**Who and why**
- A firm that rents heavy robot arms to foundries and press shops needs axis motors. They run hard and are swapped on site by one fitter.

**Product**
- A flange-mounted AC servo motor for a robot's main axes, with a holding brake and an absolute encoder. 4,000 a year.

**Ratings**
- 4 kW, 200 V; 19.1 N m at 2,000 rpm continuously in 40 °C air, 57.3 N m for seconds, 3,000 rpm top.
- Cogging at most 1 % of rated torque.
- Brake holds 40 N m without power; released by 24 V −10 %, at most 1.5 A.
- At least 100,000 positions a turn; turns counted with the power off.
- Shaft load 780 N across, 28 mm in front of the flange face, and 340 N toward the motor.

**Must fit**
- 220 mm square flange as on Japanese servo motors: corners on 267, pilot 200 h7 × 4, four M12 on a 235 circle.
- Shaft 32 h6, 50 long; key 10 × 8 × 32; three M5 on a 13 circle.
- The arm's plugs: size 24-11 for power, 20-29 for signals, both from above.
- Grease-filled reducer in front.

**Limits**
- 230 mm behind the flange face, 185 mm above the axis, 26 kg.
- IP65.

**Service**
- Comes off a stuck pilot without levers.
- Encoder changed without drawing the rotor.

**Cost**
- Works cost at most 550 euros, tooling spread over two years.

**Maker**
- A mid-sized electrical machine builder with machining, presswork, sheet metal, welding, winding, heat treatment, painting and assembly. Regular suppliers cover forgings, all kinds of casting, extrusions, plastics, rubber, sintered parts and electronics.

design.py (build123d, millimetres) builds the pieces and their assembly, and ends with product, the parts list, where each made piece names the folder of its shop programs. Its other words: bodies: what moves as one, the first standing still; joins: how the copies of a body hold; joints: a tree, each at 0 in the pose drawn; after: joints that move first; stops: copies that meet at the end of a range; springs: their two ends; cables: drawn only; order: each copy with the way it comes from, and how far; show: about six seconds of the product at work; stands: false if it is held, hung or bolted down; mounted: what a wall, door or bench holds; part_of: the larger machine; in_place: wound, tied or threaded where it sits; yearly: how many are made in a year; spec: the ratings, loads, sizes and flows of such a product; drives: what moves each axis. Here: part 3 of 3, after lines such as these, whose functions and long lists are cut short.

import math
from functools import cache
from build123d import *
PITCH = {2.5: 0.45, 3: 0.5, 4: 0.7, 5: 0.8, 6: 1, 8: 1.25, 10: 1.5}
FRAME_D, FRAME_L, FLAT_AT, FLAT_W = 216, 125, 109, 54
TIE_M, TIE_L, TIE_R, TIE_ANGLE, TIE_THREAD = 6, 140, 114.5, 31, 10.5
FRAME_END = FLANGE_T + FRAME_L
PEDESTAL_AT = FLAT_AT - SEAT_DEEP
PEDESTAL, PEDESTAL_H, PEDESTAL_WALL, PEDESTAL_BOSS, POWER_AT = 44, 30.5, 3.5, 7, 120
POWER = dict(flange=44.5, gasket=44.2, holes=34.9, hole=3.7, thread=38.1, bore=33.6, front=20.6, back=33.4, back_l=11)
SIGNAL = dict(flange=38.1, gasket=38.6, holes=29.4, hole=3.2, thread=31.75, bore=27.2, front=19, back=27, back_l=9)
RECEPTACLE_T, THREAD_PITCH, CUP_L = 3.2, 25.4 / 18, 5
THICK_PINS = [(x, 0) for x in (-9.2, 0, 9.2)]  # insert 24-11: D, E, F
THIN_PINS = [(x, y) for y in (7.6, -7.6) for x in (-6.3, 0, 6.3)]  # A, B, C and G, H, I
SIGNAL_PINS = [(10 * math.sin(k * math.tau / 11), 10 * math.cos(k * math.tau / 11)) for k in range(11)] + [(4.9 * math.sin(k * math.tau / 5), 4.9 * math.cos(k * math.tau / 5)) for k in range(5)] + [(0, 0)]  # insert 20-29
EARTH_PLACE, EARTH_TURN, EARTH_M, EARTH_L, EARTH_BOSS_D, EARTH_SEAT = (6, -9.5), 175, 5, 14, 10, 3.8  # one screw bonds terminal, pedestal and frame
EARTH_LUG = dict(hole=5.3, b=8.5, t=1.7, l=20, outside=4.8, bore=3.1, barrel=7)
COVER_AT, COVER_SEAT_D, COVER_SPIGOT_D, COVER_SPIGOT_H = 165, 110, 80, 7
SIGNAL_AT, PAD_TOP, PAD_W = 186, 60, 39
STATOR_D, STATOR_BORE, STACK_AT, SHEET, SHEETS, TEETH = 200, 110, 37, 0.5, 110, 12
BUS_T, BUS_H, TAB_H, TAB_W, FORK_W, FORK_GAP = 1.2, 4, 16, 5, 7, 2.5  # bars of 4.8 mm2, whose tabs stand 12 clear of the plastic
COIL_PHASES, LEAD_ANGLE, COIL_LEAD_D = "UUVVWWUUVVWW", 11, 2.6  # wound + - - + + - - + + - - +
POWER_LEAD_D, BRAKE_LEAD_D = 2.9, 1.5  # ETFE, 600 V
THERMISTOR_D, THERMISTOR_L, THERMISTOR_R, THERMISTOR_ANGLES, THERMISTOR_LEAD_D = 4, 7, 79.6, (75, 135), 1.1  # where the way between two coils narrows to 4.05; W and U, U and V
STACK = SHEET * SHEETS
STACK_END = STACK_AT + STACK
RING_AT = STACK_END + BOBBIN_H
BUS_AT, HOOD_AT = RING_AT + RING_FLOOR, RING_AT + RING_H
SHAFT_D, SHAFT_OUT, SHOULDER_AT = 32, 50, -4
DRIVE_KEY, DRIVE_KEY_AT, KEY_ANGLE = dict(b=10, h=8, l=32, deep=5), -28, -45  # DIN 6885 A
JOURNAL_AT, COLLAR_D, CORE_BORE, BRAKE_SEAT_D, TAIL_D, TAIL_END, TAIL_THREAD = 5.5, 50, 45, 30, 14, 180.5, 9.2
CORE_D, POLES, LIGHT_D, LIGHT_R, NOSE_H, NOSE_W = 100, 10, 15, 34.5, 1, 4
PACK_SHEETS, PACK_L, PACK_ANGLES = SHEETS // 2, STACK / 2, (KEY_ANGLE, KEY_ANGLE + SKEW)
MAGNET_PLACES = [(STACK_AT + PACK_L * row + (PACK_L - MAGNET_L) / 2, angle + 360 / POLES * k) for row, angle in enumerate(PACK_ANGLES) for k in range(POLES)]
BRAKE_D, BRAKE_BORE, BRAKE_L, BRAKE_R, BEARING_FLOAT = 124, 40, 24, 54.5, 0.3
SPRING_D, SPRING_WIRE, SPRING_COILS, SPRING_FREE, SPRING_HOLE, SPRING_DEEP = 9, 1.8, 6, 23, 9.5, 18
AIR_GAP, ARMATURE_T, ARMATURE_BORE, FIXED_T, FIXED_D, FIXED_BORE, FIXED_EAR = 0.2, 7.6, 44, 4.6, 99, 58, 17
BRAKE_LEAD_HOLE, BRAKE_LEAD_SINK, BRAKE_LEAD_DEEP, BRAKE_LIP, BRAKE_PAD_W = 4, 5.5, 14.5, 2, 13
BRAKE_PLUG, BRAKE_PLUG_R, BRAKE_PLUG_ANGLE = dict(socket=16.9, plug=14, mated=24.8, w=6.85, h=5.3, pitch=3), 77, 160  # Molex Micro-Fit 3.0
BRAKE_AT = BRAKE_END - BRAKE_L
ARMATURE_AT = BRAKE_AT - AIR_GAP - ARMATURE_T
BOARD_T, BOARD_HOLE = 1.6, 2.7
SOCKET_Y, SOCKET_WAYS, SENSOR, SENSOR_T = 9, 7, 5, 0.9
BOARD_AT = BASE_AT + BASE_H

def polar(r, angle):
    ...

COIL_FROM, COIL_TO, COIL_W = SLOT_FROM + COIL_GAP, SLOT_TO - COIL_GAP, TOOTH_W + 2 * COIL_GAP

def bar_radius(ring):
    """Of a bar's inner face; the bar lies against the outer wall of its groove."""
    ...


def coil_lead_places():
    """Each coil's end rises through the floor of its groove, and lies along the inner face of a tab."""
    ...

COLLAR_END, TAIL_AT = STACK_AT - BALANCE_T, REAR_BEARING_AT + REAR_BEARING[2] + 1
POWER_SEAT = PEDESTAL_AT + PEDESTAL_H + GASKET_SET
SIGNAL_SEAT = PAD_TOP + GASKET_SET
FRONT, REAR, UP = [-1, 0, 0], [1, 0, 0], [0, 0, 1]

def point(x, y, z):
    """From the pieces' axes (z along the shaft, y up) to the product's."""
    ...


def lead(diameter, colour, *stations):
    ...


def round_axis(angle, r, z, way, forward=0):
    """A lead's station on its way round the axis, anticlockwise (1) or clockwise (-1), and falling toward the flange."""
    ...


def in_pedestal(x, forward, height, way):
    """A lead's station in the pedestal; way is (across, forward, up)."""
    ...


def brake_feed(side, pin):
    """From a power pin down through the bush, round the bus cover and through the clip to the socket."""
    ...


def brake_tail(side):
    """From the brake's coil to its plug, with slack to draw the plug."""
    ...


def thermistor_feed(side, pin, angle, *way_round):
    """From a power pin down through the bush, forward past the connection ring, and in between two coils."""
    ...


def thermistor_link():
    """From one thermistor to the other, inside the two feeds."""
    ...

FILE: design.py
def earth_lead():
    """From the terminal round the phase leads to its pin: long enough to hold the receptacle aside while the screw is driven."""
    way, low = (*(round(v, 3) for v in polar(1, EARTH_TURN)), 0), PEDESTAL_AT + EARTH_SEAT + EARTH_LUG["outside"] / 2
    barrel = [a + (EARTH_LUG["l"] - EARTH_LUG["b"] / 2 - EARTH_LUG["barrel"] / 2) * b for a, b in zip(EARTH_PLACE, way)]
    return lead(
        POWER_LEAD_D, "green rubber", in_pedestal(*barrel, low, way), in_pedestal(-15.5, 2, low + 1, (0, 1, 0)), in_pedestal(-5, 12, low, (1, 0, 0)),
        in_pedestal(*THIN_PINS[2], CUPS_AT, (0, 0, 1)))


def signal_lead(way, pin, colour):
    """From a way of the plug, round a loop that lets the cover be lifted, to a pin of the signal receptacle."""
    x, (pin_x, pin_y), high = 2 * way + 1 - SOCKET_WAYS, SIGNAL_PINS[pin], PLUG_TOP + 3.5
    middle = math.copysign(9.5, x)
    back = 2 * middle - x
    return lead(
        1.1, colour, ((x, SOCKET_Y, PLUG_TOP - 1), ALONG), ((x, SOCKET_Y - 4.5, high), FALLING), ((x, -10, high), FALLING), ((middle, -10 - abs(middle - x), high), (middle, 0, 0)),
        ((back, -10, high), RISING), ((back, SOCKET_Y, high), RISING), *(((pin_x, y, SIGNAL_AT - pin_y), RISING) for y in (COVER_SPIGOT_D / 2 - 3, SIGNAL_CUPS_AT)))


def copies(name, count):
    return [f"{name}-{k + 1}" for k in range(count)]


def put(names, way=None, travel=0):
    step = {"put": [names] if isinstance(names, str) else names}
    return {**step, "from": way, "travel": travel} if way else step


def outward(angle):
    return [0, *(round(v, 4) for v in polar(1, angle))]


def made(folder, material, finish, **more):
    return {"folder": folder, "material": material, "finish": finish, **more}


def bought(name, material, finish, grams, **more):
    return {"bought": name, "material": material, "finish": finish, "grams": grams, **more}


POWER_NAME = "sealed box receptacle MS3102E24-11P, 9 pins, 500 V, 46 A on size 8 contacts and 23 A on size 12"
SIGNAL_NAME = "sealed box receptacle MS3102E20-29P, 17 pins, 13 A"
BONDED_SEAL_NAME = "bonded seal M6, 6.7 x 11 x 1, nitrile, 400 bar"
SEAL_NAME = "rotary shaft seal 38 x 58 x 8, type A, FKM"
FRONT_BEARING_NAME = "deep-groove ball bearing 6208-2Z C3, 40 x 80 x 18, 29 kN"
REAR_BEARING_NAME = "deep-groove ball bearing 6205-2RS C3 with contact seals, 25 x 52 x 15, 14 kN"
STATOR_SHEETS, ROTOR_SHEETS, MAGNETS = copies("Stator lamination", SHEETS), copies("Rotor lamination", SHEETS), copies("Rotor magnet", 2 * POLES)
ROTOR_PACKS = {"front pack": ROTOR_SHEETS[:PACK_SHEETS], "rear pack": ROTOR_SHEETS[PACK_SHEETS:]}
INSULATORS, COILS, BUS_RINGS = copies("Tooth insulator", 2 * TEETH), copies("Stator coil", TEETH), ["Bus ring U-1", "Bus ring V-1", "Bus ring W-1", "Star ring-1"]
CUPS_AT, SIGNAL_CUPS_AT = POWER_SEAT - POWER["back_l"] - CUP_L + 2, SIGNAL_SEAT - SIGNAL["back_l"] - CUP_L + 2
PLUG_TOP = BOARD_AT + BOARD_T + 8
ALONG, RISING, FALLING = (0, 0, 1), (0, 1, 0), (0, -1, 0)
LEADS_AT = BRAKE_AT + BRAKE_LEAD_DEEP

product = {
    "name": "Robot axis AC servo motor, 4 kW, 220 flange, with brake and absolute encoder",
    "yearly": 4000,
    "part_of": "heavy industrial robot arm",
    "stands": False,
    "mounted": ["Front shield-1"],
    "pieces": {
        "Front shield": made("front_shield", "aluminium A380", "black paint"),  # its turned flange face and pilot are masked, and stay bright
        "Frame": made("frame", "aluminium 6063-T6", "black paint"),
        "Rear shield": made("rear_shield", "aluminium A380", "black paint"),
        "Encoder cover": made("encoder_cover", "aluminium A380", "black paint"),
        "Pedestal": made("pedestal", "aluminium A380", "#2b2b30 paint"),
        "Lead bush": made("lead_bush", "PA6 V0", "white plastic"),
        "Power gasket": made("power_gasket", "rubber NBR", "black rubber"),
        "Signal gasket": made("signal_gasket", "rubber NBR", "black rubber"),
        "Nameplate": made("nameplate", "stainless steel 304", "stainless steel"),
        "Front liner": made("front_liner", "structural steel S355", "bright steel"),
        "Rear liner": made("rear_liner", "structural steel S355", "bright steel"),
        "Bearing retainer": made("bearing_retainer", "mild steel S235", "zinc steel"),
        "Stator lamination": made("stator_lamination", "electrical steel M400-50A", "grey steel"),
        "Slot liner": made("slot_liner", "PET", "#e8dfc0 plastic"),  # class F aramid-polyester laminate
        "Tooth insulator": made("tooth_insulator", "PBT-GF30 V0", "black plastic"),
        "Stator coil": bought("enamelled copper wire 1.3 mm, class H, 40 turns of two in hand, 0.05 ohm", "copper", "copper", 173),
        "Thermistor": bought("PTC thermistor for motor windings, 140 C, DIN 44081, insulated, 4 x 7, with leads", "epoxy resin", "white plastic", 0.3),
        "Connection ring": made("connection_ring", "PBT-GF30 V0", "black plastic"),
        "Bus ring U": made("bus_ring_u", "copper", "tin"),
        "Bus ring V": made("bus_ring_v", "copper", "tin"),
        "Bus ring W": made("bus_ring_w", "copper", "tin"),
        "Star ring": made("star_ring", "copper", "tin"),
        "Bus cover": made("bus_cover", "PBT-GF30 V0", "black plastic"),
        "Lead clip": bought("P-clip 3 mm, 10 wide, heat-stabilised nylon, 125 C", "PA6", "black plastic", 0.5, flexible=True),
        "Shaft": made("shaft", "steel C45", "bright steel"),
        "Rotor lamination": made("rotor_lamination", "electrical steel M400-50A", "grey steel"),
        "Balance plate": made("balance_plate", "stainless steel 304", "stainless steel"),
        "Rotor magnet": bought("arc magnet NdFeB N38SH, R50 x R54 x 31 degrees x 27.2, nickel-plated", "neodymium", "nickel", 23),
        "Rotor band": bought("resin-impregnated glass banding tape, class H, 0.3 thick", "glass fibre", "#c9b879 plastic", 10),
        "Brake hub": made("brake_hub", "steel C45", "blackened steel"),
        "Brake disc": made("brake_disc", "stainless steel 304", "stainless steel"),
        "Brake lining": bought(
            "moulded brake friction lining 96 x 76 x 1.5, ground to 0.02, static friction 0.4 to 0.5 dry on steel, to 250 C", "resin-bonded friction material", "#7a4530 plastic", 8),
        "Brake body": made("brake_body", "mild steel S235", "zinc steel"),
        "Brake coil": bought("enamelled copper wire 0.45 mm, 750 turns, taped: brake coil 24 V 29 W", "copper", "copper", 250),
        "Brake potting": bought("epoxy potting resin, class F", "epoxy resin", "#9c3a22 plastic", 19),
        "Brake spring": made("brake_spring", "spring steel", "blackened steel"),
        "Armature": made("armature", "mild steel S235", "grey steel"),
        "Fixed plate": made("fixed_plate", "mild steel S235", "grey steel"),
        "Brake spacer": made("brake_spacer", "stainless steel 303", "stainless steel"),
        "Brake shim": bought("shim ring 5 x 10 x 0.5, steel, DIN 988", "steel", "bright steel", 0.23),
        "Bonded seal ring": bought(BONDED_SEAL_NAME, "steel", "zinc steel", 0.32),
        "Bonded seal lip": bought(BONDED_SEAL_NAME, "rubber NBR", "black rubber", 0.023),
        "Brake socket": bought("wire-to-wire socket Molex Micro-Fit 3.0 43640-0201, 2 ways, 5 A", "PA6", "black plastic", 0.7),
        "Brake plug": bought("latched plug Molex Micro-Fit 3.0 43645-0200, 2 ways, 5 A", "PA6", "black plastic", 0.5),
        "Encoder base": made("encoder_base", "aluminium 6061-T6", "aluminium"),
        "Encoder seal": bought("springless rotary shaft seal G 20 x 26 x 4, FKM", "rubber FKM", "black rubber", 1.8),
        "Encoder dowel": {"bought": "ISO2338 2x6"},
        "Encoder hub": made("encoder_hub", "aluminium 6061-T6", "aluminium"),
        "Encoder board": made("encoder_board", "FR4", "green plastic"),  # its small chips, such as the battery-fed turn counter and the line driver, are not drawn
        "Code disc": bought("reflective glass code disc 42 x 18 x 1, 512 lines and an absolute track", "glass", "chrome", 2.8),
        "Turn magnet": bought("ring magnet 14 x 8 x 2, magnetised across", "neodymium", "nickel", 1.6),
        "Photodiode array": bought(
            "reflective encoder chip with lamp, photodiode array, 17 bit interpolator and eccentricity correction, gap 1.25 to 2.25, optical QFN 5 x 5, 3.3 V 30 mA", "epoxy resin", "black plastic", 0.1),
        "Turn sensor": bought("low-power magnetic latch, TMR, SOT-23, switches within 5 mT, 1 kHz, 2 microamperes", "epoxy resin", "black plastic", 0.01),
        "Board socket": bought("header JST B7B-PH-K, 7 ways, 2 A", "PA6", "white plastic", 0.35),
        "Lead plug": bought("crimp plug JST PHR-7, 7 ways, 2 A", "PA6", "white plastic", 0.35),
        "Power receptacle": bought(POWER_NAME, "aluminium", "#4f4628 paint", 38),
        "Power insert": bought(POWER_NAME, "rubber CR", "#2a1c16 plastic", 16),
        "Phase pin": bought(POWER_NAME, "brass", "silver", 3),
        "Power pin": bought(POWER_NAME, "brass", "silver", 1.4),
        "Signal receptacle": bought(SIGNAL_NAME, "aluminium", "#747c62 paint", 27),
        "Signal insert": bought(SIGNAL_NAME, "rubber CR", "#2a1c16 plastic", 9),
        "Signal pin": bought(SIGNAL_NAME, "brass", "gold", 0.5),
        "Oil seal": bought(SEAL_NAME, "rubber FKM", "black rubber", 22),
        "Garter spring": bought(SEAL_NAME, "spring steel", "bright steel", 1),
        "Front bearing outer": bought(FRONT_BEARING_NAME, "bearing steel 100Cr6", "bright steel", 250),
        "Front bearing inner": bought(FRONT_BEARING_NAME, "bearing steel 100Cr6", "bright steel", 120),
        "Rear bearing outer": bought(REAR_BEARING_NAME, "bearing steel 100Cr6", "bright steel", 88),
        "Rear bearing inner": bought(REAR_BEARING_NAME, "bearing steel 100Cr6", "bright steel", 42),
        "Wave washer": bought("wave spring washer for bearing 6205, 51.6 x 43.5 x 0.6, 3.9 high when free, 100 N at 2.4", "spring steel", "bright steel", 2.85, flexible=True),
        "Bearing circlip": bought("shaft circlip DIN 471 40 x 1.75, groove 37.5 x 1.85", "spring steel", "blackened spring steel", 6, flexible=True),
        "Hub circlip": bought("shaft circlip DIN 471 30 x 1.5, groove 28.6 x 1.6", "spring steel", "blackened spring steel", 3.3, flexible=True),
        "Drive key": bought("parallel key DIN6885 A 10 x 8 x 32, steel C45", "steel C45", "bright steel", 18.7),
        "Hub key": bought("parallel key DIN6885 A 8 x 7 x 18, steel C45", "steel C45", "bright steel", 7.1),
        "Front O-ring": bought("O-ring 190 x 2, NBR 70, stretched on to its groove", "rubber NBR", "black rubber", 2.4),
        "Rear O-ring": bought("O-ring 193 x 2, NBR 70, stretched on to its groove", "rubber NBR", "black rubber", 2.4),
        "Cover O-ring": bought("O-ring 75 x 2, NBR 70, stretched on to its groove", "rubber NBR", "black rubber", 1),
        "Pedestal O-ring": {"bought": "ORING 32x2", "material": "rubber NBR"},
        "Earth terminal": bought("bare ring terminal 4 mm2, M5", "copper, tinned", "tin", 1.5),
        "Earth washer": bought("spring lock washer M5, DIN 127 B, 5.1 x 9.2 x 1.2", "spring steel", "zinc steel", 0.36),
        # Every machine screw but the earth screw is set with thread locker; no join is listed for it
        "Tie bolt": {"bought": "ISO4762 M6x140", "finish": "#55565a paint"},
        "Tie washer": {"bought": "ISO7089 M6", "finish": "#55565a paint"},
        "Cover screw": {"bought": "ISO4762 M4x12"},
        "Pedestal screw": bought("pan head screw DIN 7985 M3 x 40", "steel", "blackened steel", 2.2, threads=[{"male": True, "d": 3, "pitch": PITCH[3], "from": [0, 0, 0], "to": [0, 0, -40]}]),
        "Signal screw": {"bought": "ISO7045 M3x10"},
        "Retainer screw": {"bought": "ISO10642 M4x12"},
        "Plate screw": {"bought": "ISO10642 M5x25"},
        "Brake screw": {"bought": "ISO4762 M6x25"},
        "Earth screw": {"bought": "ISO7045 M5x14"},
        "Base screw": {"bought": "ISO7045 M3x8"},
        "Hub screw": {"bought": "ISO7380 M4x10"},
        "Board screw": {"bought": "ISO7045 M2.5x8"},
        "Bus cover screw": {"bought": "TAPPING 3.5x9.5"},
        "Clip screw": {"bought": "TAPPING 3.5x9.5"},
    },
    "bodies": {
        "stator": ["Front shield-1"],
        "rotor": [  # the brake disc also floats along the hub's teeth, by half the air gap
            "Shaft-1", "Drive key-1", "Hub key-1", "Bearing circlip-1", "Hub circlip-1", "Front bearing inner-1", "Rear bearing inner-1", *copies("Balance plate", 2), *ROTOR_SHEETS, *MAGNETS,
            "Rotor band-1", "Brake hub-1", "Brake disc-1", *copies("Brake lining", 2), "Encoder hub-1", "Code disc-1", "Turn magnet-1", "Hub screw-1", "Encoder dowel-1"],
        "armature": ["Armature-1"],
    },
    "joins": [
        ["Front liner-1", "Front shield-1", "press"],
        ["Rear liner-1", "Rear shield-1", "press"],
        ["Oil seal-1", "Front shield-1", "press"],  # its rubber rim is 0.3 over the bore, and is drawn as squeezed
        ["Nameplate-1", "Frame-1", "glue"],
        *[[a, b, "weld"] for a, b in zip(STATOR_SHEETS, STATOR_SHEETS[1:])],  # laser seams along the stack
        *[[a, b, "weld"] for pack in ROTOR_PACKS.values() for a, b in zip(pack, pack[1:])],  # laser seams along the noses
        *[[sheet, "Frame-1", "press"] for sheet in STATOR_SHEETS],  # shrink fit
        *[[coil, INSULATORS[2 * k + end], "glue"] for k, coil in enumerate(COILS) for end in range(2)],  # wound on, and bonded by the impregnating varnish
        *[[bead, coil, "glue"] for bead, coil in zip(copies("Thermistor", 2), COILS)],  # impregnating varnish
        *[["Connection ring-1", insulator, "glue"] for insulator in INSULATORS[1::2]],  # impregnating varnish
        *[[ring, "Connection ring-1", "glue"] for ring in BUS_RINGS],
        *[[piece, "Shaft-1", "press"] for piece in ("Front bearing inner-1", "Rear bearing inner-1", *copies("Balance plate", 2), *ROTOR_SHEETS)],
        ["Drive key-1", "Shaft-1", "press"],  # its seat is P9, and is drawn to the key's size
        *[[magnet, ROTOR_SHEETS[SHEETS // 4 + k // POLES * SHEETS // 2], "glue"] for k, magnet in enumerate(MAGNETS)],  # each is glued to all 55 sheets under it
        *[["Rotor band-1", magnet, "glue"] for magnet in MAGNETS],
        *[[lining, "Brake disc-1", "glue"] for lining in copies("Brake lining", 2)],
        ["Brake potting-1", "Brake body-1", "glue"],
        ["Brake potting-1", "Brake coil-1", "glue"],
        ["Brake socket-1", "Bus cover-1", "glue"],
        ["Brake plug-1", "Brake socket-1", "snap"],
        ["Encoder seal-1", "Encoder base-1", "press"],  # its rubber rim is drawn as squeezed
        *[[dowel, piece, "press"] for dowel, piece in zip(copies("Encoder dowel", 4), ("Shaft-1", "Rear shield-1", "Encoder base-1", "Encoder base-1"))],  # m6 in H7
        ["Code disc-1", "Encoder hub-1", "glue"],
        ["Turn magnet-1", "Encoder hub-1", "glue"],
        ["Photodiode array-1", "Encoder board-1", "solder"],
        *[[sensor, "Encoder board-1", "solder"] for sensor in copies("Turn sensor", 2)],
        ["Board socket-1", "Encoder board-1", "solder"],
        ["Lead plug-1", "Board socket-1", "press"],
    ],
    "joints": [
        {"name": "rotor", "type": "hinge", "on": "stator", "moves": "rotor", "at": point(0, 0, 0), "axis": REAR, "after": {"brake release": AIR_GAP}},
        # The springs close the brake, and its coil pulls it open whenever the controller drives the rotor; no drive of its own is listed
        {"name": "brake release", "type": "slide", "on": "stator", "moves": "armature", "at": point(0, 0, ARMATURE_AT), "axis": REAR, "range": [0, AIR_GAP]},
    ],
    "stops": [
        {"joint": "brake release", "at": 0, "between": ["Armature-1", "Brake lining-2"]},
        {"joint": "brake release", "at": AIR_GAP, "between": ["Armature-1", "Brake body-1"]},
    ],
    "springs": [
        {"copy": spring, "from": ["armature", point(*polar(BRAKE_R, 60 * k), BRAKE_AT - AIR_GAP)], "to": ["stator", point(*polar(BRAKE_R, 60 * k), BRAKE_AT + SPRING_DEEP)]}
        for k, spring in enumerate(copies("Brake spring", 6))],
    "drives": [
        {"joint": "rotor", "by": ["Stator coil-1", "Rotor magnet-1"], "rated": 19.1, "peak": 57.3, "speed": 18000, "brake": True},
    ],
    # Supply, all from the robot's cabinet, which has the fuses, and whose stop circuit takes the torque off and opens the brake's 24 V:
    #   inverter, 3 x 200 V, 21 A rated and 63 A peak for seconds: power pins D, E, F, three 3.5 mm2 leads, bus rings, six pairs of coils, star ring
    #   brake output, 24 V and 1.2 A with a varistor: power pins A, B, two 0.5 mm2 leads, brake plug, brake coil
    #   protective earth: power pin C, one 4 mm2 lead, ring terminal on a bare boss of the pedestal, its screw into the frame; bare joint faces carry it on to both shields
    #   thermistor input, two in series that trip at 140 C: power pins H, I, two 0.2 mm2 leads
    #   encoder input, 5 V and 0.1 A, 3.6 V battery, RS-485 pair and screen: seven signal pins, seven 0.2 mm2 leads, plug, encoder board, whose frame pad lies on the metal base
    "cables": [
        *[lead(COIL_LEAD_D, "copper", ((*place, RING_AT - 1.5), ALONG), ((*place, BUS_AT + TAB_H), ALONG)) for place in coil_lead_places()],  # two wires each, welded to their tab
        *[lead(COIL_LEAD_D, "copper", *(round_axis(90 + 360 / TEETH * (k + 0.5) + side, (COIL_FROM + COIL_TO) / 2, STACK_END + 7, 1) for side in (-4, 4))) for k in range(0, TEETH, 2)],  # from a coil to its neighbour
        *[lead(POWER_LEAD_D, colour, ((x, math.sqrt((bar_radius(phase) + BUS_T / 2) ** 2 - x**2), POWER_AT), RISING), ((x, CUPS_AT, POWER_AT), RISING))
          for phase, colour, (x, _) in zip("UVW", ("red rubber", "white rubber", "black rubber"), THICK_PINS)],
        *[brake_feed(side, pin) for side, pin in zip((1, -1), THIN_PINS)],
        *[brake_tail(side) for side in (1, -1)],
        earth_lead(),
        thermistor_feed(1, THIN_PINS[5], THERMISTOR_ANGLES[0], round_axis(81, 96, STACK_END + 10.5, -1, 0.8)),
        thermistor_feed(-1, THIN_PINS[4], THERMISTOR_ANGLES[1], round_axis(95, 96, STACK_END + 10, 1, 0.8), *(round_axis(angle, 96, STACK_END + 6.5, 1) for angle in (112, 128))),
        thermistor_link(),
        *[signal_lead(way, pin, f"{colour} rubber") for way, (pin, colour) in enumerate(zip((6, 14, 7, 3, 4, 13, 5), ("red", "black", "blue", "purple", "orange", "grey", "green")))],
    ],
    "order": [
        {"group": "wound stator", "steps": [
            put(STATOR_SHEETS[0]), *[put(sheet, REAR, 5) for sheet in STATOR_SHEETS[1:]],
            *[put(copies("Slot liner", 2 * TEETH)[flank::2], REAR, STACK + 10) for flank in range(2)], put(INSULATORS[::2], FRONT, 10), put(INSULATORS[1::2], REAR, 10),
            {"put": COILS, "in_place": "wound"}, put(copies("Thermistor", 2), REAR, 25), put("Connection ring-1", REAR, 10), put(BUS_RINGS, REAR, 10)]},  # the coils' ends are welded to the tabs, and all is varnished

        # The hot frame is lowered in a jig that holds its flat square to the stator's slots. The leads are soldered to the receptacle first; the earth screw is driven from above,
        # with the receptacle held aside, and the phase leads are welded into their forks through the open back.
        # The thermistors' leads are drawn up through the bush and soldered on last, and their slack is pulled back in from behind.
        {"group": "stator in frame", "steps": [
            put("Frame-1"), put("@wound stator", REAR, FRAME_L), put("Lead bush-1", UP, 15), put("Pedestal O-ring-1", UP, 10), put("Pedestal-1", UP, 10), put("Power gasket-1", UP, 10),
            put("Earth terminal-1", UP, 35), put("Earth washer-1", UP, 35), put("Earth screw-1", UP, 45),
            put(["Power receptacle-1", "Power insert-1", *copies("Phase pin", 3), *copies("Power pin", 6)], UP, 20), put(copies("Pedestal screw", 4), UP, 65),
            put("Bus cover-1", REAR, 35), put(copies("Bus cover screw", 3), REAR, 45), put("Brake socket-1", REAR, 20), put("Lead clip-1", REAR, 20), put("Clip screw-1", REAR, 30)]},
        # Each pack is stacked on a mandrel, with pins through two lightening holes, and welded. Such pins in the press tool set the skew between the packs within 0.05 degrees.
        *[{"group": name, "steps": [put(pack[0]), *[put(sheet, REAR, 5) for sheet in pack[1:]]]} for name, pack in ROTOR_PACKS.items()],
        {"group": "friction disc", "steps": [put("Brake disc-1"), put("Brake lining-1", FRONT, 5), put("Brake lining-2", REAR, 5)]},
        # The brake is closed over a toothed arbor in the body's bore, so that the springs clamp the disc on centre.
        {"group": "brake", "steps": [
            put("Brake body-1"), put("Brake coil-1", FRONT, 20), {"put": ["Brake potting-1"], "in_place": "poured"}, put(copies("Brake spring", 6), FRONT, 25), put("Armature-1", FRONT, 10),
            put(copies("Brake spacer", 3), FRONT, 15), put("@friction disc", FRONT, 15), put(copies("Brake shim", 3), FRONT, 5), put("Fixed plate-1", FRONT, 10), put(copies("Plate screw", 3), FRONT, 30)]},
        # The brake goes on with a hand's force, and is turned until the teeth enter. The rear bearing is then pressed on by a sleeve on its inner ring,
        # while the bare shaft stands with its collar on the anvil; it keeps the brake on the rotor.
        {"group": "rotor", "steps": [
            put("Shaft-1"), put("Encoder dowel-1", REAR, 10), *[put(piece, REAR, TAIL_END - COLLAR_END + 5) for piece in ("Balance plate-1", "@front pack", "@rear pack", "Balance plate-2")],
            *[put(magnet, outward(angle), 15) for magnet, (_, angle) in zip(MAGNETS, MAGNET_PLACES)], {"put": ["Rotor band-1"], "in_place": "wound"},
            put("Hub key-1", outward(KEY_ANGLE), 15), put("Brake hub-1", REAR, 90), put("Hub circlip-1", REAR, 70),
            put("@brake", REAR, 80), put(["Rear bearing outer-1", "Rear bearing inner-1"], REAR, 35)]},
        {"group": "rear end", "steps": [put("Rear shield-1"), put("Rear liner-1", FRONT, 40), put("Wave washer-1", FRONT, 40), put("Rear O-ring-1", FRONT, 10), put("Encoder dowel-2", REAR, 10)]},
        {"group": "base", "steps": [put("Encoder base-1"), put("Encoder seal-1", FRONT, 10), put(copies("Encoder dowel", 4)[2:], REAR, 10)]},
        # The bonding jig takes the hub by its socket and dowel hole, centres the tracks within 0.01 under a microscope, and turns the disc's zero and the magnet's north to the dowel.
        {"group": "code wheel", "steps": [put("Encoder hub-1"), put("Code disc-1", REAR, 5), put("Turn magnet-1", REAR, 5)]},
        {"group": "board", "steps": [put("Encoder board-1"), put(["Photodiode array-1", *copies("Turn sensor", 2)], FRONT, 5), put("Board socket-1", REAR, 5)]},
        {"group": "cover", "steps": [
            put("Encoder cover-1"), put("Signal gasket-1", UP, 5), put(["Signal receptacle-1", "Signal insert-1", *copies("Signal pin", len(SIGNAL_PINS))], UP, 20), put(copies("Signal screw", 4), UP, 35)]},
        put("Front shield-1"), put("Front liner-1", REAR, 25), put(["Front bearing outer-1", "Front bearing inner-1"], REAR, 25), put("Bearing retainer-1", REAR, 10), put(copies("Retainer screw", 4), REAR, 15),
        put("Front O-ring-1", REAR, 20), put("@stator in frame", REAR, 25),
        # The rotor is led through the stator between centres, as its magnets pull it sideways, with the brake held on its teeth. It is pressed home between two sleeves
        # on the bearings' inner rings, the front one through the seal's empty seat, so that no ball bears the force. The brake is plugged in while the back is open.
        put("@rotor", REAR, FRAME_END + SHAFT_OUT + 5), put("Bearing circlip-1", FRONT, 65), put(["Oil seal-1", "Garter spring-1"], FRONT, 60),
        {"put": ["Brake plug-1"], "path": [[10 * v for v in outward(BRAKE_PLUG_ANGLE + 90)], [60, 0, 0]]},
        # The shield slides over the bearing and two guide studs in the brake, which is released until its screws are tight.
        put("@rear end", REAR, 55), put(copies("Tie washer", 4), REAR, 40), put(copies("Tie bolt", 4), REAR, TIE_L + 5),
        put([*copies("Bonded seal ring", 3), *copies("Bonded seal lip", 3)], REAR, 25), put(copies("Brake screw", 3), REAR, 45),
        # The encoder learns its eccentricity and the rotor's zero in a run, before the cover goes on.
        put("@base", REAR, 20), put(copies("Base screw", 3), REAR, 25), put("@code wheel", REAR, 20), put("Hub screw-1", REAR, 20),
        put("@board", REAR, 10), put(copies("Board screw", 3), REAR, 15), put("Lead plug-1", REAR, 10), put("Cover O-ring-1", REAR, 35), put("@cover", REAR, 40), put(copies("Cover screw", 4), REAR, 50),
        put("Drive key-1", outward(KEY_ANGLE), 15), put("Nameplate-1", outward(0), 10),
    ],
    "show": [
        {"move": {"brake release": AIR_GAP}, "seconds": 0.4}, {"move": {"rotor": 1080}, "seconds": 2.4}, {"move": {"rotor": 900}, "seconds": 0.9},
        {"move": {"rotor": 0}, "seconds": 2}, {"move": {"brake release": 0}, "seconds": 0.4}],
    "spec": {
        "grams": 23000,
        "size": [255, 220, 274],
        "volts": 200, "watts": 4000, "ip": 65,
        "mates": [["Front shield-1", "PCD 235"], ["Shaft-1", "M5"]],
        "loads": [{"joint": "rotor", "newton_metres": 57.3}, {"on": "Shaft-1", "newtons": 780, "way": [0, 0, -1], "at": point(0, 0, DRIVE_KEY_AT)}, {"on": "Shaft-1", "newtons": 340, "way": REAR, "at": point(0, 0, -SHAFT_OUT)}],
    },
}
